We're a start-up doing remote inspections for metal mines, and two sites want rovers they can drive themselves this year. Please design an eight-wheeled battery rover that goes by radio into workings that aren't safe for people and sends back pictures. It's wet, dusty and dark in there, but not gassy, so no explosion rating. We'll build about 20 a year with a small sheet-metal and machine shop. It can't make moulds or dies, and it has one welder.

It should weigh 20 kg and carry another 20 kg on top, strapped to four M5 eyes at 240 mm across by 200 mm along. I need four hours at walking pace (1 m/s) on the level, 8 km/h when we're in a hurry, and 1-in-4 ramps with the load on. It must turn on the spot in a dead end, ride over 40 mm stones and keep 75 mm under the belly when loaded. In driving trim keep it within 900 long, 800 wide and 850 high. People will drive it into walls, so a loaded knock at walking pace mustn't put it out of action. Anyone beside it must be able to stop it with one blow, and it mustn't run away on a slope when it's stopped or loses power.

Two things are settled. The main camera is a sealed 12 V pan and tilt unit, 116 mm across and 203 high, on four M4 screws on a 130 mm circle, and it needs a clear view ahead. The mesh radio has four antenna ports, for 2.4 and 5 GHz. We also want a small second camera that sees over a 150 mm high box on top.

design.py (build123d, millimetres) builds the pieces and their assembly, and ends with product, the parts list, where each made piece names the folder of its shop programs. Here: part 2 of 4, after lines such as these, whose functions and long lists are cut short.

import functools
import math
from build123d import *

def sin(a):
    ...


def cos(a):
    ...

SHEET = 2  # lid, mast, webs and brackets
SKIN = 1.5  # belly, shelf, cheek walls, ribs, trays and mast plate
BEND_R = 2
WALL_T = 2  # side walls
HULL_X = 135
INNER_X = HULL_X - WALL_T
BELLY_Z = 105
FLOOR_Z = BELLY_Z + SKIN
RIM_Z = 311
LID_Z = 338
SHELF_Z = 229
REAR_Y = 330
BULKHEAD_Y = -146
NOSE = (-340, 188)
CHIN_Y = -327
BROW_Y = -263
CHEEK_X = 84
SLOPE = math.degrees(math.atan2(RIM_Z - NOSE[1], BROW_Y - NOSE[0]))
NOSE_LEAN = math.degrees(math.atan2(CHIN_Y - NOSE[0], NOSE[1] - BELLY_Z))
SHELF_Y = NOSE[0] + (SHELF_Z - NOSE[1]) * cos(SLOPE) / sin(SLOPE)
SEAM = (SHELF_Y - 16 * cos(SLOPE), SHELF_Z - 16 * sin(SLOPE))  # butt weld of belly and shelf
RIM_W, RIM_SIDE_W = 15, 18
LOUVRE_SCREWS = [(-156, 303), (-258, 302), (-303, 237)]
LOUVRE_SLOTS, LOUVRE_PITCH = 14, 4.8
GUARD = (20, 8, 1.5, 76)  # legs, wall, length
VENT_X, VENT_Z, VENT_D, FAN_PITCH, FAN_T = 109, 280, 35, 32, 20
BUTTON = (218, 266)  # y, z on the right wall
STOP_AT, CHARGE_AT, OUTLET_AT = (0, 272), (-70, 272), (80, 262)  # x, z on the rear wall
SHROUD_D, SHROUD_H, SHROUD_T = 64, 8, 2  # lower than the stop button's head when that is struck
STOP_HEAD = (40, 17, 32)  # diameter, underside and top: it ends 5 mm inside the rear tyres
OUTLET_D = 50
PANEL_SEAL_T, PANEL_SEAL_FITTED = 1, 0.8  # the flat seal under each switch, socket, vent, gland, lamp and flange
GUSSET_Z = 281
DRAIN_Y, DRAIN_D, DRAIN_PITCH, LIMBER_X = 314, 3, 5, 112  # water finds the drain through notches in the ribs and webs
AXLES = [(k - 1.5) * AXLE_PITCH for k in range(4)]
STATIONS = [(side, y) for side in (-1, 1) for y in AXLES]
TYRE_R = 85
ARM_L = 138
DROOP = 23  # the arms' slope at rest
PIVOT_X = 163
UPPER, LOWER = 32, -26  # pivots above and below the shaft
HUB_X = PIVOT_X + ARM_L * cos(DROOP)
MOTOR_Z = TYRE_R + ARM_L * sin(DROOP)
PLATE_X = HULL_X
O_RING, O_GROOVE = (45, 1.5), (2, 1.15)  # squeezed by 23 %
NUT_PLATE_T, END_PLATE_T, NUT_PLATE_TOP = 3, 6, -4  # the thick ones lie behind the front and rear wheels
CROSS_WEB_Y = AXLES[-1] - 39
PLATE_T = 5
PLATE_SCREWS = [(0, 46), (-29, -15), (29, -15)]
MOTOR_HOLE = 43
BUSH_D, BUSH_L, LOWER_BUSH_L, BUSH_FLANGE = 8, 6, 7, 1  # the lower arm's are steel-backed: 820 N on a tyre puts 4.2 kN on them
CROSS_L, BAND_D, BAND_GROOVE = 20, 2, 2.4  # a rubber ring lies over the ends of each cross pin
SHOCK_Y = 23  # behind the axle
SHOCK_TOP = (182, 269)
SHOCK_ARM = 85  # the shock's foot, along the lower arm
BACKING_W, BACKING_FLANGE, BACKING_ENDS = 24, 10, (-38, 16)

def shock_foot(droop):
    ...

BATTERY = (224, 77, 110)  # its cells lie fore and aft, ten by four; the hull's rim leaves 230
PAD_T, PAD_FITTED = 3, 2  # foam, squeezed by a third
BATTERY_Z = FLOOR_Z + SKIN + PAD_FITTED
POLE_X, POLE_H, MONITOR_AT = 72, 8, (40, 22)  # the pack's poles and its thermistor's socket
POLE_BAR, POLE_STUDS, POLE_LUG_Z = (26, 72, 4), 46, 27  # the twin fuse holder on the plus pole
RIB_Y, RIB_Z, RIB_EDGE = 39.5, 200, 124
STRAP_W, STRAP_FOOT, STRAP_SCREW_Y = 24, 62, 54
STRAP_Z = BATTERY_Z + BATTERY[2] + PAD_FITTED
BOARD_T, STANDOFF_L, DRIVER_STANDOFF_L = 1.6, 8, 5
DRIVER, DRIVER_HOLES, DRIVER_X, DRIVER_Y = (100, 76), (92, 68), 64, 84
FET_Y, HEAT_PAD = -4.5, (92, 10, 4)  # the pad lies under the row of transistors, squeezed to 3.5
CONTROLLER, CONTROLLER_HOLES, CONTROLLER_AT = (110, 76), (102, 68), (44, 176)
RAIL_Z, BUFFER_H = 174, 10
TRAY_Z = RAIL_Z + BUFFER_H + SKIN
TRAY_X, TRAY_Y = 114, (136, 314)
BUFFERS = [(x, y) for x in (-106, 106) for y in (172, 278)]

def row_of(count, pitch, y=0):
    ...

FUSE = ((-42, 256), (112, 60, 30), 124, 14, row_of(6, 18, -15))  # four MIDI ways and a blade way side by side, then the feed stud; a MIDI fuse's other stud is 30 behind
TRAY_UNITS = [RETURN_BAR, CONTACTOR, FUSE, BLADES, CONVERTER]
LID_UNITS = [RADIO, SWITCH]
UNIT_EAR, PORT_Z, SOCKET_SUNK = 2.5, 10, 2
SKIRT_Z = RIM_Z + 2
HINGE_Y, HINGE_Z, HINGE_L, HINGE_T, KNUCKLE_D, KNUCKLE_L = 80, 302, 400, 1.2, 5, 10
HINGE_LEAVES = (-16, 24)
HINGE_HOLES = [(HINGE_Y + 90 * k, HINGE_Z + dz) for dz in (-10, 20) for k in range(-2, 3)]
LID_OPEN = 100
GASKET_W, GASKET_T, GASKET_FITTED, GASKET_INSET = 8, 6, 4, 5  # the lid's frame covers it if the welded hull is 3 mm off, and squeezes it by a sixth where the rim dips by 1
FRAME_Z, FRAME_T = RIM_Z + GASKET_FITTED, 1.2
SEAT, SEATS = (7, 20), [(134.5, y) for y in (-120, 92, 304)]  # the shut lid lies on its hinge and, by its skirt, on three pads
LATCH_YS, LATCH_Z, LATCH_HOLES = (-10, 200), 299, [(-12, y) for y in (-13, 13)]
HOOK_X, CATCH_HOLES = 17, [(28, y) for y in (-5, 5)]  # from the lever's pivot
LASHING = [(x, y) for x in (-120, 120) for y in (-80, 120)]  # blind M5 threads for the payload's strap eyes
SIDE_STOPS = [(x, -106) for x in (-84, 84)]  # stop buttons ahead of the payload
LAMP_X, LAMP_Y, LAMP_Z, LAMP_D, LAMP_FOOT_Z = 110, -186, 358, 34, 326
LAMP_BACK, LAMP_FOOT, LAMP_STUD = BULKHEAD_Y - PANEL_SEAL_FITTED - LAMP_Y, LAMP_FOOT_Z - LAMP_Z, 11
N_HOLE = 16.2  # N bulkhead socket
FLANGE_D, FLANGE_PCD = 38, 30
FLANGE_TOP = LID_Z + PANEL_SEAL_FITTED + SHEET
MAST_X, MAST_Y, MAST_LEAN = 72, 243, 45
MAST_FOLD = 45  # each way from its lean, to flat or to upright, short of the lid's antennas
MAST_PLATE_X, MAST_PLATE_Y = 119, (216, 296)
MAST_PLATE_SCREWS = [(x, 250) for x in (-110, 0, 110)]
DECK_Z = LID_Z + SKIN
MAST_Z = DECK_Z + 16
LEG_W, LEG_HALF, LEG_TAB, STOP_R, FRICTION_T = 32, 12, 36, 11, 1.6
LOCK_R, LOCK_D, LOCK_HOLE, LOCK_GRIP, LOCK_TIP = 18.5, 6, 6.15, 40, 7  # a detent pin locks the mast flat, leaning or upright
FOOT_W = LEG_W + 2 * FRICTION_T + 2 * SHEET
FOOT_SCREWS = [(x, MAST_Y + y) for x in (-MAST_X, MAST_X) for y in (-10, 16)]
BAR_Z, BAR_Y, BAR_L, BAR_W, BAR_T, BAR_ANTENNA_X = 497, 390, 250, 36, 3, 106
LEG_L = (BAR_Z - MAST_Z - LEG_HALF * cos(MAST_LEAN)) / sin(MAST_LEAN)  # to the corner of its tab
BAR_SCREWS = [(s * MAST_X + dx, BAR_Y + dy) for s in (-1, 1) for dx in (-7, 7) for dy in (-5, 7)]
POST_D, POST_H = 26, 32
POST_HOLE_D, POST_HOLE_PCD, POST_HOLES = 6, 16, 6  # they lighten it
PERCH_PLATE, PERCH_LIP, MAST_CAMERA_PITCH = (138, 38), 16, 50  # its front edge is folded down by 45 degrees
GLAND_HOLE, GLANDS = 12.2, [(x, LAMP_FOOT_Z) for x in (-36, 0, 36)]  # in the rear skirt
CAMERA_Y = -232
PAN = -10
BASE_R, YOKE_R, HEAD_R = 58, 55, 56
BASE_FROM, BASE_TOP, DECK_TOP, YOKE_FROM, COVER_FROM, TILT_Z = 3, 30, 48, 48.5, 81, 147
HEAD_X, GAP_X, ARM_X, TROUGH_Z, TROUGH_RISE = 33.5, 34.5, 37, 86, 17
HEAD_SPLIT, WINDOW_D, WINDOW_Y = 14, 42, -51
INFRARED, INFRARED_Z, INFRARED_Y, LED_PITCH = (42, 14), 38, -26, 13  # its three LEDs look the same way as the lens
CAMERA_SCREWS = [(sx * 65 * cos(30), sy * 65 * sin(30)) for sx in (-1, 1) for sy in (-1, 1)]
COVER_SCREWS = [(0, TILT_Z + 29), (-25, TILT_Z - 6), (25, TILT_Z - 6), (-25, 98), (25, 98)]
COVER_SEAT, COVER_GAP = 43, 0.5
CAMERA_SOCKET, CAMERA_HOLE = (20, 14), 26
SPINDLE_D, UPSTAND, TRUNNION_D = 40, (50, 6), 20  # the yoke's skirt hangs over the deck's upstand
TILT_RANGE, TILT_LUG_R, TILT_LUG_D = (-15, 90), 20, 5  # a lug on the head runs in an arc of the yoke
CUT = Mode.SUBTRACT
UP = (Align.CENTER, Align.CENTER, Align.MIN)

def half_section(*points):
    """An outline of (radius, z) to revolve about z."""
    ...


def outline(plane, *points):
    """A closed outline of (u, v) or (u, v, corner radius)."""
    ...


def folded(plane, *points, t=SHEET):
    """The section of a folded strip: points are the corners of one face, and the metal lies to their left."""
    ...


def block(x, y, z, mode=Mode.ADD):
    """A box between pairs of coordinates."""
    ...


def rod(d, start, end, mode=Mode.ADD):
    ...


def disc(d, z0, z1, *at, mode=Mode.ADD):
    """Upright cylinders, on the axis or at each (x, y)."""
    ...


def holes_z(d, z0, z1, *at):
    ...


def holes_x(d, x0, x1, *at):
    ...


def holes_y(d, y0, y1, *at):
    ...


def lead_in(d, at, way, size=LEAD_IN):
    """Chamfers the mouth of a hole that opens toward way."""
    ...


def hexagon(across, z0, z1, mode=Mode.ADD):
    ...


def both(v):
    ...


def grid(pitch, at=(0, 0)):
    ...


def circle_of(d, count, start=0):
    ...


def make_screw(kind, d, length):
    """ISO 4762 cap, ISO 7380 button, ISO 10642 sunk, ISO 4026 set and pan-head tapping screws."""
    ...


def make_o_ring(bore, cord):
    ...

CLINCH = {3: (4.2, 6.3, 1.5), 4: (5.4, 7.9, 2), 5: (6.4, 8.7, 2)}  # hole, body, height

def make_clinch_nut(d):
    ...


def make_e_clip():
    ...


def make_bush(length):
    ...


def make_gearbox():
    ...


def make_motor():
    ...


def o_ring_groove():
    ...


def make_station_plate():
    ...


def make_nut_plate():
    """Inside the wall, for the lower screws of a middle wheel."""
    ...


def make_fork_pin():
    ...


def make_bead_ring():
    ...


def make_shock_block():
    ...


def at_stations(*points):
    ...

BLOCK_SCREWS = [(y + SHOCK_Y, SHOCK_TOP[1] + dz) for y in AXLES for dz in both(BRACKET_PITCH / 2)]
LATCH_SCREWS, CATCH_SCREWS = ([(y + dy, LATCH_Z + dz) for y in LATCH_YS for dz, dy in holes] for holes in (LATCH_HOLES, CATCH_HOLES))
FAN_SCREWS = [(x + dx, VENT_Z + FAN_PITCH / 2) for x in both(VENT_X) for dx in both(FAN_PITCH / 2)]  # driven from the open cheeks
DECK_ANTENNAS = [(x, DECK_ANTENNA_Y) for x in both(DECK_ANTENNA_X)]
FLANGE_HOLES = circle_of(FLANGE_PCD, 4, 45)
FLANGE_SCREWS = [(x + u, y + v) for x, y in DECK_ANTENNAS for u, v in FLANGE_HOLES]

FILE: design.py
def hull_side():
    corner = BEND_R + SKIN
    with BuildPart() as wall:
        extrude(outline(Plane.YZ, (*NOSE, corner), (CHIN_Y, BELLY_Z, corner), (REAR_Y, BELLY_Z, corner), (REAR_Y, RIM_Z), (BROW_Y, RIM_Z, corner)), WALL_T, dir=(1, 0, 0))
        holes_x(MOTOR_HOLE, 0, WALL_T, *at_stations((0, 0)))
        holes_x(CLINCH[5][0], 0, WALL_T, *at_stations(PLATE_SCREWS[0]))
        holes_x(5.5, 0, WALL_T, *at_stations(*PLATE_SCREWS[1:]))
        holes_x(4.5, 0, WALL_T, *BLOCK_SCREWS)
        holes_x(3.6, 0, WALL_T, *LOUVRE_SCREWS)
    return wall.part


def make_right_side():
    with BuildPart() as wall:
        add(hull_side())
        holes_x(CLINCH[3][0], 0, WALL_T, *HINGE_HOLES[:5])
        holes_x(19.2, 0, WALL_T, BUTTON)
    return wall.part


def make_left_side():
    with BuildPart() as wall:
        add(hull_side())
        holes_x(CLINCH[3][0], 0, WALL_T, *LATCH_SCREWS)
    return wall.part


def make_belly():
    """Nose, floor and rear wall."""
    with BuildPart() as belly:
        extrude(folded(Plane.YZ, SEAM, NOSE, (CHIN_Y, BELLY_Z), (REAR_Y, BELLY_Z), (REAR_Y, RIM_Z - SKIN), t=SKIN), INNER_X, both=True)
        holes_y(22.3, REAR_Y - SKIN, REAR_Y, STOP_AT)
        holes_y(16.2, REAR_Y - SKIN, REAR_Y, CHARGE_AT)
        holes_y(OUTLET_D + 0.4, REAR_Y - SKIN, REAR_Y, OUTLET_AT)
        holes_z(DRAIN_D, BELLY_Z, FLOOR_Z, *row_of(3, DRAIN_PITCH, DRAIN_Y))
    return belly.part


def make_drain_valve():
    """Its stem snaps into the middle hole; the umbrella covers the other two from below, and lets water out but not in."""
    r = DRAIN_D / 2
    with BuildPart() as valve:
        revolve(half_section((0, -1.5), (3, -1.5), (8, -0.5), (8, 0), (r, 0), (r, SKIN), (r + 0.5, SKIN), (r - 0.5, SKIN + 3), (0, SKIN + 3)), Axis.Z)
    return valve.part


WEB_TOP = MOTOR_Z + NUT_PLATE_TOP


def end_nut_plate(axle, foot_y, top_y):
    """Inside the wall, from the cross web to the end of the hull: it takes a knock on the wheel into both."""
    web_y = math.copysign(CROSS_WEB_Y, axle)
    with BuildPart() as plate:
        extrude(outline(Plane.YZ, (web_y, FLOOR_Z), (foot_y, FLOOR_Z, BEND_R + 1), (top_y, WEB_TOP), (web_y, WEB_TOP)), END_PLATE_T, dir=(1, 0, 0))
        holes_x(MOTOR_HOLE, 0, END_PLATE_T, (axle, MOTOR_Z))
        holes_x(CLINCH[5][0], 0, END_PLATE_T, *[(axle + dy, MOTOR_Z + dz) for dy, dz in PLATE_SCREWS[1:]])
    return plate.part


def make_front_nut_plate():
    return end_nut_plate(AXLES[0], *[CHIN_Y + (SKIN - (z - BELLY_Z) * sin(NOSE_LEAN)) / cos(NOSE_LEAN) for z in (FLOOR_Z, WEB_TOP)])


def make_rear_nut_plate():
    return end_nut_plate(AXLES[-1], REAR_Y - SKIN, REAR_Y - SKIN)


def make_cross_web():
    """From wall to wall beside the front and the rear motors; their leads and water pass its notch."""
    with BuildPart() as web:
        with BuildSketch(Plane.XZ):
            with Locations((0, (FLOOR_Z + WEB_TOP) / 2)):
                Rectangle(2 * INNER_X, WEB_TOP - FLOOR_Z)
                with GridLocations(112, 0, 2, 1):
                    SlotOverall(60, 11, mode=CUT)
            with Locations((0, FLOOR_Z)):
                RectangleRounded(28, 24, 5, mode=CUT)
        extrude(amount=SHEET)
    return web.part


def make_shelf():
    """Bulkhead and camera shelf."""
    with BuildPart() as shelf:
        extrude(folded(Plane.YZ, (BULKHEAD_Y, RIM_Z - SKIN), (BULKHEAD_Y, SHELF_Z), (SHELF_Y, SHELF_Z), SEAM, t=SKIN), INNER_X, both=True)
        holes_z(CAMERA_HOLE, SHELF_Z - SKIN, SHELF_Z, (0, CAMERA_Y))
        holes_z(CLINCH[4][0], SHELF_Z - SKIN, SHELF_Z, *[(x, CAMERA_Y + y) for x, y in CAMERA_SCREWS])
        holes_y(VENT_D, BULKHEAD_Y, BULKHEAD_Y + SKIN, *[(x, VENT_Z) for x in both(VENT_X)])
        holes_y(4.5, BULKHEAD_Y, BULKHEAD_Y + SKIN, *FAN_SCREWS)
    return shelf.part


def make_cheek_wall():
    toe = SHELF_Y + 2.5
    with BuildPart() as wall:
        extrude(outline(Plane.YZ, (toe, SHELF_Z), (BULKHEAD_Y, SHELF_Z, BEND_R + 0.5), (BULKHEAD_Y, RIM_Z), (BROW_Y, RIM_Z, BEND_R + SKIN), (toe, SHELF_Z + 2.5 * sin(SLOPE) / cos(SLOPE))), SKIN, dir=(1, 0, 0))
    return wall.part


def make_shock_gusset():
    """One on each flank of a front backing channel: they take the shock's moment across the cheek to the shelf and the cheek wall."""
    toe, relief = CHEEK_X + SKIN, 4
    with BuildPart() as gusset:
        extrude(outline(Plane.XZ, (toe, SHELF_Z + 14), (toe, SHELF_Z + relief), (toe + relief, SHELF_Z), (INNER_X - relief, SHELF_Z), (INNER_X, SHELF_Z + relief), (INNER_X, GUSSET_Z),
                        (INNER_X - BACKING_FLANGE, GUSSET_Z, 4)), SHEET / 2, both=True)
    return gusset.part


def frame(inset, width, t, radius=6):
    """A flat frame round the hull's opening; inset is from the outside of the side walls, and of the ends; width is that of the side bars, and of the end bars."""
    length, across = REAR_Y - BULKHEAD_Y - 2 * inset[1], 2 * (HULL_X - inset[0])
    with BuildPart() as ring:
        with BuildSketch():
            with Locations((0, (BULKHEAD_Y + REAR_Y) / 2)):
                Rectangle(across, length)
                RectangleRounded(across - 2 * width[0], length - 2 * width[1], radius, mode=CUT)
        extrude(amount=t)
    return ring.part


def make_hull_rim():
    """Its side bars hold the heads of the long backing channels."""
    return frame((WALL_T, 0), (RIM_SIDE_W, RIM_W), -SKIN)


def make_lid_gasket():
    return frame((GASKET_INSET, GASKET_INSET), (GASKET_W, GASKET_W), GASKET_T, 3)


def make_lid_frame():
    """Welded all round inside the skirt, which hangs below it as a drip edge; it lies flat on the gasket."""
    return frame((SHEET, SHEET), (RIM_W, RIM_W), FRAME_T)


def make_lid_seat():
    """On the top edge of the left wall: it takes the payload and the latches' pull once the gasket is squeezed."""
    with BuildPart() as seat:
        with BuildSketch():
            RectangleRounded(*SEAT, 2)
        extrude(amount=SKIRT_Z - RIM_Z)
    return seat.part


DRIVER_POSTS = [p for x in both(DRIVER_X) for p in grid(DRIVER_HOLES, (x, DRIVER_Y))]


def make_rib():
    """Stiffens the hull and walls the battery in; its flange carries two drivers and leads their heat to the side walls."""
    with BuildPart() as rib:
        extrude(folded(Plane.YZ, (RIB_EDGE, RIB_Z), (RIB_Y, RIB_Z), (RIB_Y, FLOOR_Z), t=SKIN), INNER_X, both=True)
        with BuildSketch(Plane.XZ.offset(-RIB_Y)):
            with Locations((0, (FLOOR_Z + RIB_Z) / 2)):
                with GridLocations(82, 0, 3, 1):
                    RectangleRounded(72, 70, 12)
            with Locations(*[(x, FLOOR_Z) for x in both(LIMBER_X)]):
                Circle(5)
        extrude(amount=-SKIN, mode=CUT)
        with BuildSketch(Plane.XY.offset(RIB_Z)):
            with Locations(*[(x, DRIVER_Y + dy) for x in both(DRIVER_X) for dy in (-17, 23)]):
                SlotOverall(72, 18)
        extrude(amount=-SKIN, mode=CUT)
        holes_z(CLINCH[3][0], RIB_Z - SKIN, RIB_Z, *DRIVER_POSTS)
        holes_z(CLINCH[4][0], RIB_Z - SKIN, RIB_Z, (0, STRAP_SCREW_Y))
    return rib.part


def make_heat_pad():
    with BuildPart() as pad:
        Box(*HEAT_PAD, align=UP)
    return pad.part


def make_battery_tray():
    x = BATTERY[0] / 2 + 1 + SKIN
    with BuildPart() as tray:
        extrude(folded(Plane.XZ, (-x, 16), (-x, 0), (x, 0), (x, 16), t=SKIN), BATTERY[1] / 2 - 6, both=True)
        with BuildSketch():
            with GridLocations(82, 0, 2, 1):
                RectangleRounded(72, 47, 8)
        extrude(amount=SKIN, mode=CUT)
    return tray.part


def make_battery_pad():
    with BuildPart() as pad:
        block(both(BATTERY[0] / 2 - 4), both(BATTERY[1] / 2 - 6), (0, PAD_T))
    return pad.part


def make_strap_pad():
    with BuildPart() as pad:
        block(both(STRAP_W / 2), both(BATTERY[1] / 2 - 4), (-PAD_T, 0))
    return pad.part


def make_battery_strap():
    with BuildPart() as strap:
        extrude(folded(Plane.YZ, (-STRAP_FOOT, RIB_Z), (-RIB_Y, RIB_Z), (-RIB_Y, STRAP_Z), (RIB_Y, STRAP_Z), (RIB_Y, RIB_Z), (STRAP_FOOT, RIB_Z)), STRAP_W / 2, both=True)
        holes_z(4.5, RIB_Z, RIB_Z + SHEET, *[(0, y) for y in both(STRAP_SCREW_Y)])
    return strap.part


RAIL_Y = (BUFFERS[0][1] + BUFFERS[1][1]) / 2


def make_tray_rail():
    x, y = BUFFERS[-1][0], BUFFERS[-1][1] - RAIL_Y
    with BuildPart() as rail:
        ear = [(INNER_X, y + 12), (x - 10, y + 12, 6), (x - 10, y - 12, 6), (INNER_X - 12, y - 24, 10)]
        extrude(outline(Plane.XY, *ear, *[(p[0], -p[1], *p[2:]) for p in ear[::-1]]), WALL_T, dir=(0, 0, -1))
        holes_z(CLINCH[4][0], -WALL_T, 0, (x, y), (x, -y))
    return rail.part


UNIT_SCREWS, LID_UNIT_SCREWS = ([(x + d, y) for (x, y), _, pitch, *_ in units for d in both(pitch / 2)] for units in (TRAY_UNITS, LID_UNITS))
CONTROLLER_POSTS = grid(CONTROLLER_HOLES, CONTROLLER_AT)


def make_electronics_tray():
    with BuildPart() as tray:
        with BuildSketch():
            with Locations((0, sum(TRAY_Y) / 2)):
                RectangleRounded(2 * TRAY_X, TRAY_Y[1] - TRAY_Y[0], 8)
            for centre, (length, width, *_) in ((CONTROLLER_AT, CONTROLLER), *[unit[:2] for unit in TRAY_UNITS]):
                with Locations(centre):
                    RectangleRounded(length - 18, width - 10, 4, mode=CUT)
            with Locations((FUSE[0][0], TRAY_Y[1] - 15)):
                SlotOverall(FUSE[1][0], 16, mode=CUT)
        extrude(amount=-SKIN)
        holes_z(4.5, -SKIN, 0, *BUFFERS)
        holes_z(CLINCH[3][0], -SKIN, 0, *UNIT_SCREWS, *CONTROLLER_POSTS)
    return tray.part


LOUVRE_W, LOUVRE_GAP = INNER_X - CHEEK_X - SKIN - 0.8, 0.6


def make_cheek_louvre():
    foot, back = SHELF_Z + LOUVRE_GAP, BULKHEAD_Y - LOUVRE_GAP
    toe = SHELF_Y + LOUVRE_GAP * cos(SLOPE) / sin(SLOPE)
    wall, half = 3, LOUVRE_W / 2
    with BuildPart() as louvre:
        extrude(outline(Plane.YZ, (toe, foot), (toe + wall / sin(SLOPE), foot), (BROW_Y + 1.7, RIM_Z - wall), (back, RIM_Z - wall), (back, RIM_Z), (BROW_Y, RIM_Z, BEND_R + SKIN)), half, both=True)
        for k in range(LOUVRE_SLOTS):
            z = RIM_Z - (14 + k * LOUVRE_PITCH) * sin(SLOPE)
            block(both(half - 4), (NOSE[0], BROW_Y + 5), (z - 0.9, z + 0.9), CUT)
        disc(7, foot, RIM_Z - 1, (0, BROW_Y + 26), (0, BULKHEAD_Y - 35))  # legs that take a hand's weight
        for y, z in LOUVRE_SCREWS:
            for side in (-1, 1):
                rod(7.5, (side * half, y, z), (side * (half - 9), y, z))
                block((side * half, side * (half - 4)), *(((y - 3, y + 3), (z, RIM_Z - 1)) if z > VENT_Z else ((y - 5, y), (z - 1, z + 1))))
                holes_x(2.3, side * half, side * (half - 9), (y, z))
    return louvre.part


def make_corner_guard():
    a, b, t, length = GUARD
    with BuildPart() as guard:
        extrude(outline(Plane.XY, (0, 0), (a, 0), (a, t), (t, t), (t, b), (0, b)), length / 2, both=True)
    return guard.part


# ---- Electrics
def board(size, holes):
    with BuildPart() as card:
        with BuildSketch():
            RectangleRounded(*size, 3)
        extrude(amount=BOARD_T)
        holes_z(3.2, 0, BOARD_T, *grid(holes))
    return card.part


def make_driver_board():
    return board(DRIVER, DRIVER_HOLES)


def make_controller_board():
    return board(CONTROLLER, CONTROLLER_HOLES)


def make_battery():
    with BuildPart() as battery:
        Box(*BATTERY, align=UP)
        fillet(battery.edges().filter_by(Axis.Z), 4)
        disc(14, BATTERY[2], BATTERY[2] + POLE_H, *[(x, 0) for x in both(POLE_X)])
        holes_z(6, BATTERY[2] + POLE_H - 10, BATTERY[2] + POLE_H, *row_of(2, 2 * POLE_X))
        disc(10, BATTERY[2], BATTERY[2] + 4, MONITOR_AT)
    return battery.part


def make_pole_fuses():
    """A bar with two insulated studs; on each stands a cube fuse, and over that its cable's lug in a boot."""
    width, length, t = POLE_BAR
    with BuildPart() as holder:
        with BuildSketch():
            RectangleRounded(width, length, 6)
        extrude(amount=t)
        for y in both(POLE_STUDS / 2):
            block(both(11), (y - 11, y + 11), (t, t + 16))
            disc(20, t + 16, POLE_LUG_Z + 10, (0, y))
        holes_z(6.4, 0, t)
    return holder.part


def terminal(unit, n):
    """The floor of an opening in a unit's case, from the middle of its base. On the tray, right-angle lugs lead the cables up through the cover."""
    _, (_, _, height), _, _, terminals = unit
    x, y = terminals[n]
    return (x, y - math.copysign(SOCKET_SUNK, y), PORT_Z) if unit in LID_UNITS else (x, y, height - SOCKET_SUNK)


def make_unit(unit, fins=0):
    """A cased unit with two ears."""
    _, (length, width, height), pitch, opening, terminals = unit
    with BuildPart() as case:
        Box(length, width, height, align=UP)
        fillet(case.edges().filter_by(Axis.Z), 3)
        with BuildSketch():
            SlotCenterToCenter(pitch, 10)
        extrude(amount=UNIT_EAR)
        holes_z(3.4, 0, UNIT_EAR, *row_of(2, pitch))
        for k in range(fins):
            x = length * ((k + 1) / (fins + 1) - 0.5)
            block((x - 1.5, x + 1.5), (14 - width / 2, width), (height - 3, height), CUT)
        for n, (x, y) in enumerate(terminals):
            rod(opening, terminal(unit, n), (x, y, PORT_Z if unit in LID_UNITS else height), CUT)
    return case.part


def make_rubber_buffer():
    with BuildPart() as buffer:
        disc(15, 0, BUFFER_H)
        disc(4, -6, 0)
        holes_z(4, BUFFER_H - 5, BUFFER_H)
    return buffer.part


def make_fan():
    with BuildPart() as fan:
        with BuildSketch():
            RectangleRounded(40, 40, 3)
            Circle(19, mode=CUT)
            Circle(10)
            Rectangle(39, 2.5)
            Rectangle(2.5, 39)
        extrude(amount=FAN_T)
        holes_z(3.1, 0, FAN_T, *grid((FAN_PITCH, FAN_PITCH)))
    return fan.part


def make_vent_filter():
    with BuildPart() as mat:
        block(both(21), both(21), (0, PAD_T))
        holes_z(8, 0, PAD_T, *[(x, FAN_PITCH / 2) for x in both(FAN_PITCH / 2)])
    return mat.part


def make_outlet_vent():
    """A hood with its openings underneath; z = 0 is the panel's front, and y is up."""
    with BuildPart() as vent:
        disc(OUTLET_D + 10, 0, 26)
        fillet(vent.edges().sort_by(Axis.Z)[-1], 4)
        disc(OUTLET_D, -10, 0)
        holes_z(OUTLET_D - 6, -10, 3)
        holes_z(OUTLET_D + 6, 3, 23)
        for z in (5, 14):
            block(both(24), (-OUTLET_D, 0), (z, z + 7), CUT)
    return vent.part


def make_outlet_filter():
    with BuildPart() as mat:
        disc(OUTLET_D + 6, 3, 5)
    return mat.part


def make_stop_shroud():
    """Clamped under the switch's collar; the whole head stands above it, free for a palm to strike and for fingers to turn."""
    with BuildPart() as shroud:
        disc(SHROUD_D, 0, SHROUD_H)
        holes_z(SHROUD_D - 2 * SHROUD_T, SHROUD_T, SHROUD_H)
        holes_z(22.3, 0, SHROUD_T)
    return shroud.part


def make_panel_body(thread, collar, height, depth):
    """A switch or socket for one round hole; z = 0 is the panel's front."""
    with BuildPart() as body:
        disc(collar, 0, height)
        chamfer(body.edges().sort_by(Axis.Z)[-1], 1)
        disc(thread, -13, 0)
        disc(thread - 3, -depth, -13)
        holes_z(thread - 6, 1, height)
    return body.part


def make_stop_head():
    with BuildPart() as head:
        disc(*STOP_HEAD)
        fillet(head.edges().sort_by(Axis.Z)[-1], 6)
        disc(15.8, 6, STOP_HEAD[1])
    return head.part


def make_button_cap():
    with BuildPart() as cap:
        disc(12.8, 4, 10)
        fillet(cap.edges().sort_by(Axis.Z)[-1], 1.5)
    return cap.part


def make_gland():
    with BuildPart() as gland:
        revolve(half_section((2.5, -8), (6, -8), (6, 5.5), (8.4, 5.5), (8.4, 16), (7.9, 17.5), (6, 22), (2.5, 22)), Axis.Z)
        hexagon(15, 0, 3.5)
        holes_z(5, -8, 22)
    return gland.part


# ---- Lid
def make_lid():
    corner, top = BEND_R + SHEET, LID_Z
    with BuildPart() as lid:
        sides = folded(Plane.XZ.offset(-BULKHEAD_Y - corner), (HULL_X, SKIRT_Z), (HULL_X, top), (-HULL_X, top), (-HULL_X, SKIRT_Z))
        extrude(sides, REAR_Y - BULKHEAD_Y - 2 * corner, dir=(0, 1, 0))
        extrude(folded(Plane.YZ, (REAR_Y, SKIRT_Z), (REAR_Y, top), (BULKHEAD_Y, top), (BULKHEAD_Y, SKIRT_Z)), HULL_X - corner, both=True)
        for side in (-1, 1):  # the corners are welded shut before coating; they are drawn as folded
            block((side * HULL_X, side * (HULL_X - SHEET)), (BULKHEAD_Y, REAR_Y), (SKIRT_Z, top - corner))
        for y in (BULKHEAD_Y, REAR_Y - SHEET):
            block(both(HULL_X - SHEET - 0.8), (y, y + SHEET), (SKIRT_Z, top - corner))
        holes_z(N_HOLE, top - SHEET, top, *DECK_ANTENNAS)
        holes_z(CLINCH[3][0], top - SHEET, top, *FLANGE_SCREWS, *LID_UNIT_SCREWS)
        holes_z(CLINCH[4][0], top - SHEET, top, *MAST_PLATE_SCREWS, *FOOT_SCREWS)
        holes_z(CLINCH[5][0], top - SHEET, top, *LASHING)
        holes_z(22.3, top - SHEET, top, *SIDE_STOPS)
        holes_y(GLAND_HOLE, REAR_Y - SHEET, REAR_Y, *GLANDS)
        holes_y(8.2, BULKHEAD_Y, BULKHEAD_Y + SHEET, *[(x, LAMP_FOOT_Z) for x in both(LAMP_X)])
        holes_x(CLINCH[3][0], -HULL_X, SHEET - HULL_X, *HINGE_HOLES[5:])
        holes_x(CLINCH[3][0], HULL_X - SHEET, HULL_X, *CATCH_SCREWS)
    return lid.part


def hinge_leaf(up):
    """About the hinge pin; the leaf's back lies toward +x."""
    r, count = KNUCKLE_D / 2, HINGE_L // KNUCKLE_L
    with BuildPart() as leaf:
        block((r - HINGE_T, r), both(HINGE_L / 2), (0, HINGE_LEAVES[up > 0]))
        rod(KNUCKLE_D, (0, -HINGE_L / 2, 0), (0, HINGE_L / 2, 0))
        with Locations(*[(0, (k + 0.5) * KNUCKLE_L - HINGE_L / 2, 0) for k in range(up > 0, count, 2)]):
            Box(2 * KNUCKLE_D, KNUCKLE_L + 0.3, KNUCKLE_D + 0.4, mode=CUT)
        holes_x(3.4, 0, r, *[(y - HINGE_Y, z - HINGE_Z) for y, z in HINGE_HOLES if (z - HINGE_Z) * up > 0])
    return leaf.part


def make_hinge_fixed_leaf():
    face = KNUCKLE_D / 2 - HINGE_T
    stop = [(face * cos(LID_OPEN) - s * sin(LID_OPEN), face * sin(LID_OPEN) + s * cos(LID_OPEN)) for s in (0, 5.5)]
    with BuildPart() as leaf:
        add(hinge_leaf(-1))
        rod(2.4, (0, -HINGE_L / 2, 0), (0, HINGE_L / 2, 0))
        for k in range(1, HINGE_L // KNUCKLE_L, 2):  # each knuckle has a lug on which the open lid leans, with 2.4 N m in all
            extrude(outline(Plane.XZ.offset(HINGE_L / 2 - (k + 0.5) * KNUCKLE_L), *stop, (-1, -2)), KNUCKLE_L / 2 - 1, both=True)
    return leaf.part


def make_hinge_moving_leaf():
    with BuildPart() as leaf:
        add(hinge_leaf(1))
        holes_y(2.46, *both(HINGE_L / 2), (0, 0))
    return leaf.part


# Toggle latch 50 x 18: x points to the lid, z away from the wall; it draws 7 mm and shuts past dead centre
LATCH_T, LATCH_PIVOT, LATCH_OPEN, LEVER_W, LEVER_TOP, LEVER_L = 1, 6.2, 130, 12, 11, 31
BAIL_D, BAIL_W, BAIL_PIVOT, BAIL_OPEN = 2, 16, (-5, 4.6), 150


def make_latch_bracket():
    wide = LEVER_W / 2 - LATCH_T - 0.15
    with BuildPart() as bracket:
        extrude(outline(Plane.XZ, (-3.5, 0), (3.5, 0), (3.5, LATCH_PIVOT + 3.5, 3.4), (-3.5, LATCH_PIVOT + 3.5, 3.4)), wide, both=True)
        block(both(4), both(wide - LATCH_T), (LATCH_T, LEVER_TOP), CUT)
        block((LATCH_HOLES[0][0], 0), both(wide), (0, LATCH_T))
        with BuildSketch():
            SlotCenterPoint((LATCH_HOLES[0][0], 0), LATCH_HOLES[0], 9)
        extrude(amount=LATCH_T)
        rod(2.5, (0, -LEVER_W / 2, LATCH_PIVOT), (0, LEVER_W / 2, LATCH_PIVOT))
        holes_z(3.2, 0, LATCH_T, *LATCH_HOLES)
    return bracket.part


def make_latch_lever():
    with BuildPart() as lever:
        extrude(outline(Plane.XZ, (4.8, 1.4, 4.7), (4.8, LEVER_TOP, 4.7), (-26, LEVER_TOP), (-LEVER_L, LEVER_TOP + 2), (-LEVER_L, LEVER_TOP + 1), (-26, LEVER_TOP - LATCH_T), (-14, LATCH_T), (-9, LATCH_T), (-8, 1.4)),
                LEVER_W / 2, both=True)
        block((-26, 0), both(LEVER_W / 2 - LATCH_T), (0, LEVER_TOP - LATCH_T), CUT)
        block((0, 5), both(LEVER_W / 2 - LATCH_T), (0, LEVER_TOP), CUT)
        holes_y(2.6, *both(LEVER_W), (0, LATCH_PIVOT))
        holes_y(BAIL_D + 0.1, *both(LEVER_W), BAIL_PIVOT)
    return lever.part


def make_latch_strap():
    """The wire bail."""
    (x, z), end, y = BAIL_PIVOT, HOOK_X + BAIL_D / 2, BAIL_W / 2
    with BuildPart() as bail:
        with BuildLine():
            path = FilletPolyline((x - BAIL_D / 2, -y, z), (end, -y, z), (end, y, z), (x - BAIL_D / 2, y, z), radius=2.6)
        with BuildSketch(Plane(path @ 0, z_dir=path % 0)):
            Circle(BAIL_D / 2)
        sweep(path=path)
        for side in (-1, 1):
            rod(BAIL_D - 0.02, (x, side * y, z), (x, side * (LEVER_W / 2 - LATCH_T), z))
    return bail.part


def make_latch_keeper():
    x, top = HOOK_X, BAIL_PIVOT[1] + 1.5
    with BuildPart() as keeper:
        block((SKIRT_Z - LATCH_Z, CATCH_HOLES[0][0] + 4), both(9), (0, LATCH_T))
        extrude(outline(Plane.XZ, (x, 0), (x, top + 2, 1.9), (x + 2, top + 2), (x + 2, top + 3), (x - LATCH_T, top + 3, 2.9), (x - LATCH_T, 0)), 4.75, both=True)
        holes_z(3.2, 0, LATCH_T, *CATCH_HOLES)
    return keeper.part


def make_lamp():
    """About the middle of its face, with a hollow M8 stud for the lid's skirt."""
    r, back, foot = LAMP_D / 2, LAMP_BACK, LAMP_FOOT
    with BuildPart() as lamp:
        revolve(outline(Plane.XY, (0, 5), (r - 3, 5), (r - 3, 0), (r, 0, 1), (r, 6), (r - 0.6, 6.5), (r, 7), (r, 11), (r - 2, 12), (r - 2, 26, 20), (r - 7, 41, 4), (0, 41)), Axis.Y)
        extrude(outline(Plane.YZ, (16, -10), (30, -10), (30, foot + 8, 2), (back, foot + 8), (back, foot - 8), (19, foot - 8, 7)), 6, both=True)
        rod(13, (-7, 23, -22), (7, 23, -22))  # knuckle, with the head of its screw
        rod(7, (-9.5, 23, -22), (9.5, 23, -22))
        holes_x(3, -9.5, -7.5, (23, -22))
        rod(8, (0, back, foot), (0, back + LAMP_STUD, foot))
        holes_y(4, back - 6, back + LAMP_STUD, (0, foot))
    return lamp.part


def make_lamp_lens():
    with BuildPart() as lens:
        revolve(outline(Plane.XY, (0, 0.5), (LAMP_D / 2 - 3, 2), (LAMP_D / 2 - 3, 5), (0, 5)), Axis.Y)
        for x, z in circle_of(14.5, 3):  # a cup for each LED
            with Locations(Location((x, 1.75, z), (-90, 0, 0))):
                Cone(6.5, 2, 3.5, mode=CUT)
    return lens.part


def flange_disc(t):
    with BuildPart() as flange:
        disc(FLANGE_D, 0, t)
        holes_z(N_HOLE, 0, t)
        holes_z(3.4, 0, t, *FLANGE_HOLES)
    return flange.part


def make_antenna_flange():
    return flange_disc(SHEET)


def make_flange_gasket():
    return flange_disc(PANEL_SEAL_T)


def make_antenna_socket():
    with BuildPart() as socket:
        disc(22, 0, 2.5)
        disc(16, -11, 12)
        disc(6, -19, -11)
    return socket.part


def make_antenna(length):
    with BuildPart() as antenna:
        revolve(half_section((8, 0), (10, 0), (10, 29), (9, 30), (6.8, 30), (6.8, 34), (8.3, 34), (8.3, 44), (7.8, 45), (7.5, length - 5), (8.2, length - 5), (8.2, length - 1), (7.2, length), (0, length), (0, 10), (8, 10)), Axis.Z)
    return antenna.part


# ---- Mast
def make_mast_plate():
    with BuildPart() as plate:
        with BuildSketch():
            with Locations((0, sum(MAST_PLATE_Y) / 2)):
                RectangleRounded(2 * MAST_PLATE_X, MAST_PLATE_Y[1] - MAST_PLATE_Y[0], 6)
        extrude(amount=SKIN)
        holes_z(4.5, 0, SKIN, *MAST_PLATE_SCREWS, *FOOT_SCREWS)
    return plate.part


def make_mast_foot():
    """About the pivot; the curved slot ends the fold both ways, and the three holes beyond it take the lock pin."""
    x, base = FOOT_W / 2, DECK_Z - MAST_Z
    with BuildPart() as foot:
        extrude(folded(Plane.XZ, (-x, 30), (-x, base), (x, base), (x, 30)), 30, both=True)
        extrude(outline(Plane.YZ, (-18, base), (24, base), (24, 24, 23), (-7, 24, 6), (-18, 2, 10)), x + 1, both=True, mode=Mode.INTERSECT)
        with BuildSketch(Plane.YZ):
            ends = [(cos(MAST_LEAN + a), sin(MAST_LEAN + a)) for a in both(MAST_FOLD)]
            Circle(STOP_R + 2.15)
            Circle(STOP_R - 2.15, mode=CUT)
            Polygon((0, 0), *[(40 * u, 40 * v) for u, v in ends], align=None, mode=Mode.INTERSECT)
            with Locations(*[(STOP_R * u, STOP_R * v) for u, v in ends]):
                Circle(2.15)
        extrude(amount=x, both=True, mode=CUT)
        holes_x(6.3, -x, x, (0, 0))
        holes_x(LOCK_HOLE, -x, x, *[(LOCK_R * cos(MAST_LEAN + a), LOCK_R * sin(MAST_LEAN + a)) for a in (0, *both(MAST_FOLD))])
        holes_z(4.5, base, base + SHEET, *[(0, y - MAST_Y) for _, y in FOOT_SCREWS[:2]])
    return foot.part


def make_mast_leg():
    """About the pivot, y along the leg: a channel with a tab for the crossbar."""
    x, corner = LEG_W / 2, BEND_R + SHEET
    end = LEG_L - corner
    tab = lambda s, below=0: (LEG_L + s * cos(MAST_LEAN) - below * sin(MAST_LEAN), LEG_HALF - s * sin(MAST_LEAN) - below * cos(MAST_LEAN))
    with BuildPart() as leg:
        extrude(folded(Plane.XZ.offset(8), (x, -LEG_HALF), (x, LEG_HALF), (-x, LEG_HALF), (-x, -LEG_HALF)), end + 8, dir=(0, 1, 0))
        extrude(outline(Plane.YZ, (-8, LEG_HALF + 1), (-8, -LEG_HALF, 9), (end, -LEG_HALF, 4), (end, LEG_HALF + 1)), x + 1, both=True, mode=Mode.INTERSECT)
        extrude(folded(Plane.YZ, tab(LEG_TAB), (LEG_L, LEG_HALF), (0, LEG_HALF)), x - corner, both=True)
        with BuildSketch(Plane.XY.offset(LEG_HALF)):
            with Locations(*[(0, 26 + 28 * k) for k in range(6)]):
                RectangleRounded(13, 14, 2)
        extrude(amount=-SHEET, mode=CUT)
        with BuildSketch(Plane.YZ):
            with Locations(*[(42 + 30 * k, -2.5) for k in range(5)]):
                SlotOverall(21, 10)
        extrude(amount=x, both=True, mode=CUT)
        holes_x(6.3, -x, x, (0, 0))
        holes_x(4, -x, x, (STOP_R, 0))
        holes_x(LOCK_HOLE, -x, x, (LOCK_R, 0))
        for across, y in BAR_SCREWS[4:]:
            along = y - MAST_Y - LEG_L * cos(MAST_LEAN) + LEG_HALF * sin(MAST_LEAN)
            rod(3.4, (across - MAST_X, *tab(along)), (across - MAST_X, *tab(along, SHEET)), CUT)
    return leg.part


LOCK_EYE, LOCK_RING = 7.25, (23.5, 1.5)  # the eye above the shoulder's seat; the ring's mean diameter and its wire


def make_mast_lock_pin():
    """z = 0 is the shoulder's seat. A sprung ball stands 0.55 out behind the far cheek and keeps it in, up to 20 N; it is drawn pressed flush, as it passes the holes"""
    with BuildPart() as pin:
        disc(LOCK_D, -LOCK_GRIP - LOCK_TIP, 10)
        chamfer(pin.edges().filter_by(GeomType.CIRCLE), 0.8)
        for side in (-1, 1):
            block((side * 1.75, side * LOCK_D), both(LOCK_D), (2, 10), CUT)
        holes_x(2.5, *both(LOCK_D), (0, LOCK_EYE))
        disc(10, 0, 2)
        ball, floor = 1.25, LOCK_D / 2 - 1.3
        holes_x(2 * ball + 0.2, floor, LOCK_D, (0, -LOCK_GRIP - ball))
        with Locations(Location((floor, 0, -LOCK_GRIP - ball), (0, 90, 0))):
            Sphere(ball)
    return pin.part


def make_mast_lock_ring():
    with BuildPart() as ring:
        with Locations(Location((0, 0, LOCK_EYE + LOCK_RING[0] / 2), (90, 0, 0))):
            Torus(LOCK_RING[0] / 2, LOCK_RING[1] / 2)
    return ring.part

def make_crossbar():
    with BuildPart() as bar:
        with BuildSketch():
            RectangleRounded(BAR_L, BAR_W, 8)
            with Locations(*[(x, 0) for x in both(36)]):
                SlotOverall(34, 12, mode=CUT)
        extrude(amount=BAR_T)
        holes_z(N_HOLE, 0, BAR_T, *[(x, 0) for x in both(BAR_ANTENNA_X)])
        holes_z(3.4, 0, BAR_T, *[(x, y - BAR_Y) for x, y in BAR_SCREWS])
        holes_z(5.5, 0, BAR_T, (0, 0))
    return bar.part


def make_camera_post():
    with BuildPart() as post:
        disc(POST_D, 0, POST_H)
        chamfer(post.edges().filter_by(GeomType.CIRCLE), 1)
        holes_z(5, 0, POST_H)
        holes_z(POST_HOLE_D, 0, POST_H, *circle_of(POST_HOLE_PCD, POST_HOLES))
    return post.part


def make_perch_plate():
    (length, width), drop = PERCH_PLATE, PERCH_LIP * sin(45)
    with BuildPart() as plate:
        extrude(folded(Plane.YZ, (-width / 2 - drop, -drop), (-width / 2, 0), (width / 2, 0)), length / 2, both=True)
        with BuildSketch(Plane((0, -width / 2, 0), x_dir=(1, 0, 0), z_dir=(0, -sin(45), cos(45)))):
            with Locations((0, -10)):
                with GridLocations(10, 0, 13, 1):
                    Circle(2.5)
        extrude(amount=SHEET, mode=CUT)
        holes_z(5, 0, SHEET, *[(10 * k, y) for k in range(-6, 7) for y in both(9) if abs(k) > 1])
        holes_z(4.5, 0, SHEET, *[(x, 0) for x in both(MAST_CAMERA_PITCH / 2)])
        holes_z(5.5, 0, SHEET, (0, 0))
    return plate.part


def mast_camera_panel(mode):
    """A dark window in the front of the case's deep end."""
    extrude(outline(Plane.XZ.offset(17), *[(u, v, 2) for u, v in ((-42, 6), (-21, 6), (-21, 31), (-42, 31))]), 1, dir=(0, 1, 0), mode=mode)


def make_mast_camera():
    with BuildPart() as camera:
        for x, depth, height in (((-46, -17), 17, 36), ((-19, 17), 14, 39), ((15, 42), 15, 30)):
            extrude(outline(Plane.XZ, *[(u, v, 3) for u, v in ((x[0], 0), (x[1], 0), (x[1], height), (x[0], height))]), depth, both=True)
        rod(23, (0, -14, 22), (0, -23, 22))
        holes_y(17, -23, -21, (0, 22))
        mast_camera_panel(CUT)
        rod(8, (-29, 0, 36), (-29, 0, 38))  # button
        rod(10, (42, 0, 16), (58, 0, 16))  # plug
        holes_z(4, 0, 8, *[(x, 0) for x in both(MAST_CAMERA_PITCH / 2)])
        holes_z(12, 0, 4)
    return camera.part


def make_mast_camera_window():
    with BuildPart() as window:
        mast_camera_panel(Mode.ADD)
    return window.part


def make_mast_camera_glass():
    with BuildPart() as glass:
        rod(17, (0, -21, 22), (0, -22.5, 22))
    return glass.part


# ---- Pan and tilt camera. Its motors, gears, slip ring, seals and zoom block are inside, and are not drawn
def make_camera_plate():
    with BuildPart() as plate:
        with BuildSketch():
            Circle(BASE_R - 1)
            for x, y in CAMERA_SCREWS[2:]:
                SlotCenterPoint((0, 0), (x, y), 11)
        extrude(amount=BASE_FROM)
        disc(CAMERA_SOCKET[0], -CAMERA_SOCKET[1], 0)  # keyed socket for data and supply
        o_ring_groove()
        holes_z(4.5, 0, BASE_FROM, *CAMERA_SCREWS)
    return plate.part


def make_camera_base():
    with BuildPart() as base:
        disc(2 * BASE_R, BASE_FROM, BASE_TOP)
        chamfer(base.edges().filter_by(GeomType.CIRCLE), 0.8)
    return base.part


def make_camera_deck():
    with BuildPart() as deck:
        revolve(outline(Plane.XZ, (0, BASE_TOP), (BASE_R - 0.8, BASE_TOP), (BASE_R, BASE_TOP + 0.8), (BASE_R, DECK_TOP, 2.5), (0, DECK_TOP)), Axis.Z)
        disc(2 * UPSTAND[0], DECK_TOP, DECK_TOP + UPSTAND[1])
        disc(SPINDLE_D, DECK_TOP, COVER_FROM - 6)
    return deck.part


@functools.cache
def dome():
    """The outer form of the yoke and its covers."""
    with BuildPart() as form:
        with BuildSketch(Plane.YZ):
            with BuildLine():
                Polyline((0, TILT_Z + YOKE_R), (0, YOKE_FROM), (YOKE_R, YOKE_FROM), (YOKE_R, TILT_Z))
                RadiusArc((0, TILT_Z + YOKE_R), (YOKE_R, TILT_Z), YOKE_R)
            make_face()
        revolve(axis=Axis.Z)
    return form.part


@functools.cache
def ball(radius, half):
    """About the tilt axis, cut flat at both sides."""
    with BuildPart() as form:
        with BuildSketch(Plane.XY):
            Circle(radius)
            with Locations((0, radius)):
                Rectangle(2 * half, 2 * radius, mode=Mode.INTERSECT)
        revolve(axis=Axis.X)
    return form.part


def tilt_lug(tilt):
    """Where the head's lug stands, as y and z from the tilt axis."""
    return -TILT_LUG_R * cos(tilt), TILT_LUG_R * sin(tilt)


def make_camera_yoke():
    with BuildPart() as yoke:
        add(dome())
        for way in (-1, 1):  # the trough sheds water to the front and the rear
            mouth = outline(Plane.XZ.offset(way * YOKE_R), (-GAP_X, 2 * TILT_Z), (-GAP_X, TROUGH_Z, 27), (GAP_X, TROUGH_Z, 27), (GAP_X, 2 * TILT_Z))
            extrude(mouth, YOKE_R / cos(TROUGH_RISE), dir=(0, way * cos(TROUGH_RISE), sin(TROUGH_RISE)), mode=CUT)
        add(Pos(0, 0, TILT_Z) * ball(HEAD_R + 1.5, GAP_X), mode=CUT)
        for side in (-1, 1):
            block((side * ARM_X, side * 2 * YOKE_R), both(YOKE_R), (COVER_FROM, 2 * TILT_Z), CUT)
        holes_x(TRUNNION_D + 0.1, *both(YOKE_R), (0, TILT_Z))
        with BuildSketch(Plane.YZ.offset(GAP_X)):
            with Locations((0, TILT_Z)):
                SlotArc(Edge.make_three_point_arc(*[tilt_lug(a) for a in (TILT_RANGE[0], 45, TILT_RANGE[1])]), TILT_LUG_D + 0.1)
        extrude(amount=ARM_X - GAP_X, mode=CUT)
        holes_z(2 * UPSTAND[0] + 1, 0, YOKE_FROM + UPSTAND[1])
        holes_z(SPINDLE_D + 0.1, 0, COVER_FROM - 5.9)
    return yoke.part


def make_yoke_cover():
    with BuildPart() as cover:
        add(dome())
        block((ARM_X, YOKE_R + 1), both(YOKE_R), (COVER_FROM + COVER_GAP, 2 * TILT_Z), Mode.INTERSECT)
        holes_x(6.2, COVER_SEAT, YOKE_R, *COVER_SCREWS)
    return cover.part


def make_cover_screw():
    """Only its head."""
    with BuildPart() as screw:
        revolve(half_section((0, 0), (2.6, 0), (2.6, 1), (1.7, 1.9), (0, 1.9)), Axis.Z)
        block(both(1.3), both(0.3), (0.8, 2), CUT)
        block(both(0.3), both(1.3), (0.8, 2), CUT)
    return screw.part


def infrared_well(start, length, mode):
    with BuildSketch(Plane.XZ.offset(-start)) as sketch:
        with Locations((0, INFRARED_Z)):
            SlotOverall(*INFRARED)
    extrude(sketch.sketch, length, mode=mode)


def make_head_front():
    (y, z), tip = tilt_lug(0), ARM_X - 0.2
    with BuildPart() as head:
        add(ball(HEAD_R, HEAD_X))
        block(both(HEAD_R), (WINDOW_Y, HEAD_SPLIT), both(HEAD_R + 1), Mode.INTERSECT)
        rod(TRUNNION_D, (-tip, 0, 0), (tip, 0, 0))
        rod(TILT_LUG_D, (0, y, z), (tip, y, z))
        holes_y(WINDOW_D, WINDOW_Y, WINDOW_Y + 3, (0, 0))
        lead_in(WINDOW_D, (0, WINDOW_Y, 0), (0, -1, 0), 1)
        infrared_well(INFRARED_Y, HEAD_R, CUT)
    return head.part


def make_head_back():
    with BuildPart() as head:
        add(ball(HEAD_R, HEAD_X))
        block(both(HEAD_R), (HEAD_SPLIT, HEAD_R + 1), both(HEAD_R + 1), Mode.INTERSECT)
    return head.part


def make_camera_window():
    with BuildPart() as glass:
        rod(WINDOW_D, (0, WINDOW_Y + 1, 0), (0, WINDOW_Y + 3, 0))
    return glass.part


def make_infrared_lamp():
    with BuildPart() as lamp:
        infrared_well(INFRARED_Y, 1, Mode.ADD)
        for k in (-1, 0, 1):
            rod(LED_PITCH - 2, (k * LED_PITCH, INFRARED_Y, INFRARED_Z), (k * LED_PITCH, INFRARED_Y - 3, INFRARED_Z))
    return lamp.part


def make_infrared_window():
    with BuildPart() as glass:
        infrared_well(INFRARED_Y - 1, HEAD_R, Mode.ADD)
        add(ball(HEAD_R - 0.4, HEAD_X), mode=Mode.INTERSECT)
        add(ball(HEAD_R - 1.6, HEAD_X), mode=CUT)
    return glass.part


# ---- Places
X, Y, Z = Vector(1, 0, 0), Vector(0, 1, 0), Vector(0, 0, 1)
HERE = Location()


def facing(at, way, across=None):
    return Plane(at, x_dir=across, z_dir=way).location


def on_wall(x, z, dy=0):
    """At each station, with z pointing away from the hull and y up."""
    return [facing((side * x, y + dy, z), X * side, Y * side) for side, y in STATIONS]


def on_arm(x, z):
    """At each station, with x along the arms and y to the rear."""
    return [facing((side * x, y, z), (sin(DROOP), 0, side * cos(DROOP)), (side * cos(DROOP), 0, -sin(DROOP))) for side, y in STATIONS]


def within(frames, *places):
    return [frame * place for frame in frames for place in places]


def lifted(points, z, down=False):
    return [facing((x, y, z), Z * (-1 if down else 1)) for x, y in points]


def on_side(points, x, way):
    return [facing((x, y, z), X * way) for y, z in points]


def head(y):
    return facing((0, y, 0), Y)


def tail(y):
    return facing((0, -y - 0.1, 0), -Y, X)


PLATES = on_wall(PLATE_X, MOTOR_Z)
HUBS = on_wall(HUB_X, TYRE_R)
UPPER_ARMS, LOWER_ARMS, SHAFT_LINES = (on_arm(PIVOT_X, MOTOR_Z + dz) for dz in (UPPER, LOWER, 0))
BLOCKS = on_wall(HULL_X, SHOCK_TOP[1], SHOCK_Y)
EYES = [Pos(side * SHOCK_TOP[0], y + SHOCK_Y, SHOCK_TOP[1]) for side, y in STATIONS]
SHOCKS = [facing(eye.position, (side * (shock_foot(DROOP)[0] - SHOCK_TOP[0]), 0, shock_foot(DROOP)[1] - SHOCK_TOP[1]), Y) for eye, (side, _) in zip(EYES, STATIONS)]
OUTER, FOOT = Pos(ARM_L, 0, 0), Pos(SHOCK_ARM, 0, 0)
BARREL = facing((0, 0, 0), X, -Z)
CROSS = facing((0, -CROSS_L / 2, 0), Y)
BLACK_BLOCK = 1  # the second station on the right


def bush_places(height, z, width):
    return [facing((way * width / 2, height, z), X * way) for way in (-1, 1)]


def per_station(on_plate, on_hub):
    """The places on each station's plate, then those on its hub."""
    return [place for plate, hub in zip(PLATES, HUBS) for place in within([plate], *on_plate) + within([hub], *on_hub)]


def unit_place(unit):
    return Pos(*unit[0], LID_Z - STANDOFF_L) * Rot(0, 180, 0) if unit in LID_UNITS else Pos(*unit[0], TRAY_Z)


RIBS = [Rot(0, 0, 180), HERE]
DRIVERS = within(RIBS, *[Pos(x, DRIVER_Y, RIB_Z - SKIN + DRIVER_STANDOFF_L) * Rot(0, 0, 180) for x in both(DRIVER_X)])
CONTROLLER_PLACE = Pos(*CONTROLLER_AT, TRAY_Z - SKIN + STANDOFF_L)
FRONT, MIDDLE, REAR = (0, 4), (1, 2, 5, 6), (3, 7)  # stations
INSIDES = on_wall(INNER_X, MOTOR_Z)
BACKINGS = on_wall(INNER_X, SHOCK_TOP[1], SHOCK_Y)
END_PLATES = [Pos(-INNER_X, 0, 0), Pos(INNER_X - END_PLATE_T, 0, 0)]
POLE_FUSES = Pos(-POLE_X, 0, BATTERY_Z + BATTERY[2] + POLE_H)
GUSSETS = [Pos(0, AXLES[0] + SHOCK_Y + dy, 0) * turn for turn in RIBS for dy in both((BACKING_W + SHEET) / 2)]
HINGE = Pos(-HULL_X - KNUCKLE_D / 2, HINGE_Y, HINGE_Z)
LATCHES = [facing((HULL_X, y, LATCH_Z), X, Z) for y in LATCH_YS]
LAMPS = [Pos(x, LAMP_Y, LAMP_Z) for x in both(LAMP_X)]
SHROUD, CHARGE, OUTLET = (facing((x, REAR_Y, z), Y, -X) for x, z in (STOP_AT, CHARGE_AT, OUTLET_AT))
POWER = facing((-HULL_X, *BUTTON), -X)
ON_SEAL = Pos(0, 0, PANEL_SEAL_FITTED)
STOP = SHROUD * ON_SEAL * Pos(0, 0, SHROUD_T)
STOP_SEATS = lifted(SIDE_STOPS, LID_Z)
STOPS = [STOP, *within(STOP_SEATS, ON_SEAL)]
FANS = [facing((x, BULKHEAD_Y + SKIN, VENT_Z), Y, -X) for x in both(VENT_X)]
MAST_PIVOTS = [Pos(x, MAST_Y, MAST_Z) for x in both(MAST_X)]
MAST_LOCK = facing((MAST_X + FOOT_W / 2, MAST_Y + LOCK_R * cos(MAST_LEAN), MAST_Z + LOCK_R * sin(MAST_LEAN)), X, Z)
LAMP_SEATS = [facing((x, BULKHEAD_Y, LAMP_FOOT_Z), -Y, X) for x in both(LAMP_X)]
GLAND_SEATS = [facing((x, REAR_Y, z), Y, X) for x, z in GLANDS]
PERCH_Z = BAR_Z + BAR_T + POST_H
SOCKETS = [*[Pos(x, y, FLANGE_TOP) * ON_SEAL for x, y in DECK_ANTENNAS], *[Pos(x, BAR_Y, BAR_Z + BAR_T) for x in both(BAR_ANTENNA_X)]]
NOSE_MID = ((NOSE[0] + CHIN_Y) / 2 - GUARD[2] * cos(NOSE_LEAN), (NOSE[1] + BELLY_Z) / 2 - GUARD[2] * sin(NOSE_LEAN))
GUARDS = [facing((side * (HULL_X + GUARD[2]), *NOSE_MID), (0, side * sin(NOSE_LEAN), -side * cos(NOSE_LEAN)), X * -side) for side in (-1, 1)]
CAMERA = Pos(0, CAMERA_Y, SHELF_Z)
YOKE = CAMERA * Rot(0, 0, PAN)
TILT = YOKE * Pos(0, 0, TILT_Z)
COVERS = [YOKE * Rot(0, 0, 180), YOKE]

if __name__ == "__main__":
    screw = make_screw
    clip, bush, fork_pin = make_e_clip(), make_bush(BUSH_L), make_fork_pin()
    shock_block, socket, bead_ring = make_shock_block(), make_antenna_socket(), make_bead_ring()
    ends = [k in FRONT + REAR for k in range(len(STATIONS))]
    copies = lambda places, piece: [place * piece for place in places]
    assembly = Compound(children=[
        HERE * make_belly(),  # Belly-1
        Pos(-HULL_X, 0, 0) * make_right_side(),  # Right side-1
        Pos(INNER_X, 0, 0) * make_left_side(),  # Left side-1
        HERE * make_shelf(),  # Shelf-1
        *copies([Pos(-CHEEK_X - SKIN, 0, 0), Pos(CHEEK_X, 0, 0)], make_cheek_wall()),  # Cheek wall
        *copies(GUSSETS, make_shock_gusset()),  # Shock gusset
        Pos(0, 0, RIM_Z) * make_hull_rim(),  # Hull rim-1
        *copies(lifted(SEATS, RIM_Z), make_lid_seat()),  # Lid seat
        *copies(RIBS, make_rib()),  # Rib
        *copies([turn * Pos(0, CROSS_WEB_Y, 0) for turn in RIBS], make_cross_web()),  # Cross web
        Pos(0, DRAIN_Y, BELLY_Z) * make_drain_valve(),  # Drain valve-1
        Pos(0, 0, FLOOR_Z) * make_battery_tray(),  # Battery tray-1
        *copies([Pos(0, RAIL_Y, RAIL_Z) * turn for turn in RIBS], make_tray_rail()),  # Tray rail
        *copies([Pos(x, 0, 0) for x in both(INNER_X - LOUVRE_W / 2)], make_cheek_louvre()),  # Cheek louvre
        *copies([p for side in (-1, 1) for p in on_side(LOUVRE_SCREWS, side * HULL_X, side)], screw("tapping", 2.9, 9.5)),  # Louvre screw
        *copies(GUARDS, make_corner_guard()),  # Corner guard
        Pos(0, 0, RIM_Z) * make_lid_gasket(),  # Lid gasket-1
        *copies([INSIDES[k] for k in MIDDLE], make_nut_plate()),  # Nut plate
        *copies(END_PLATES, make_front_nut_plate()),  # Front nut plate
        *copies(END_PLATES, make_rear_nut_plate()),  # Rear nut plate
        *copies([wall * p for wall, end in zip(INSIDES, ends) for p in lifted(PLATE_SCREWS[:1], 0, True) + lifted(PLATE_SCREWS[1:], -(END_PLATE_T if end else NUT_PLATE_T), True)], make_clinch_nut(5)),  # Wall nut
        *copies(within(PLATES, Pos(0, 0, O_GROOVE[1] / 2)), make_o_ring(*O_RING)),  # Plate O-ring
        *copies(PLATES, make_station_plate()),  # Station plate
        *copies([plate * p for plate, end in zip(PLATES, ends) for p in lifted(PLATE_SCREWS[:1] if end else PLATE_SCREWS, PLATE_T)], screw("button", 5, 12)),  # Plate screw
        *copies([plate * p for plate, end in zip(PLATES, ends) if end for p in lifted(PLATE_SCREWS[1:], PLATE_T)], screw("button", 5, 16)),  # Long plate screw
        *copies(PLATES, make_gearbox()),  # Gearbox
        *copies(PLATES, make_motor()),  # Wheel motor
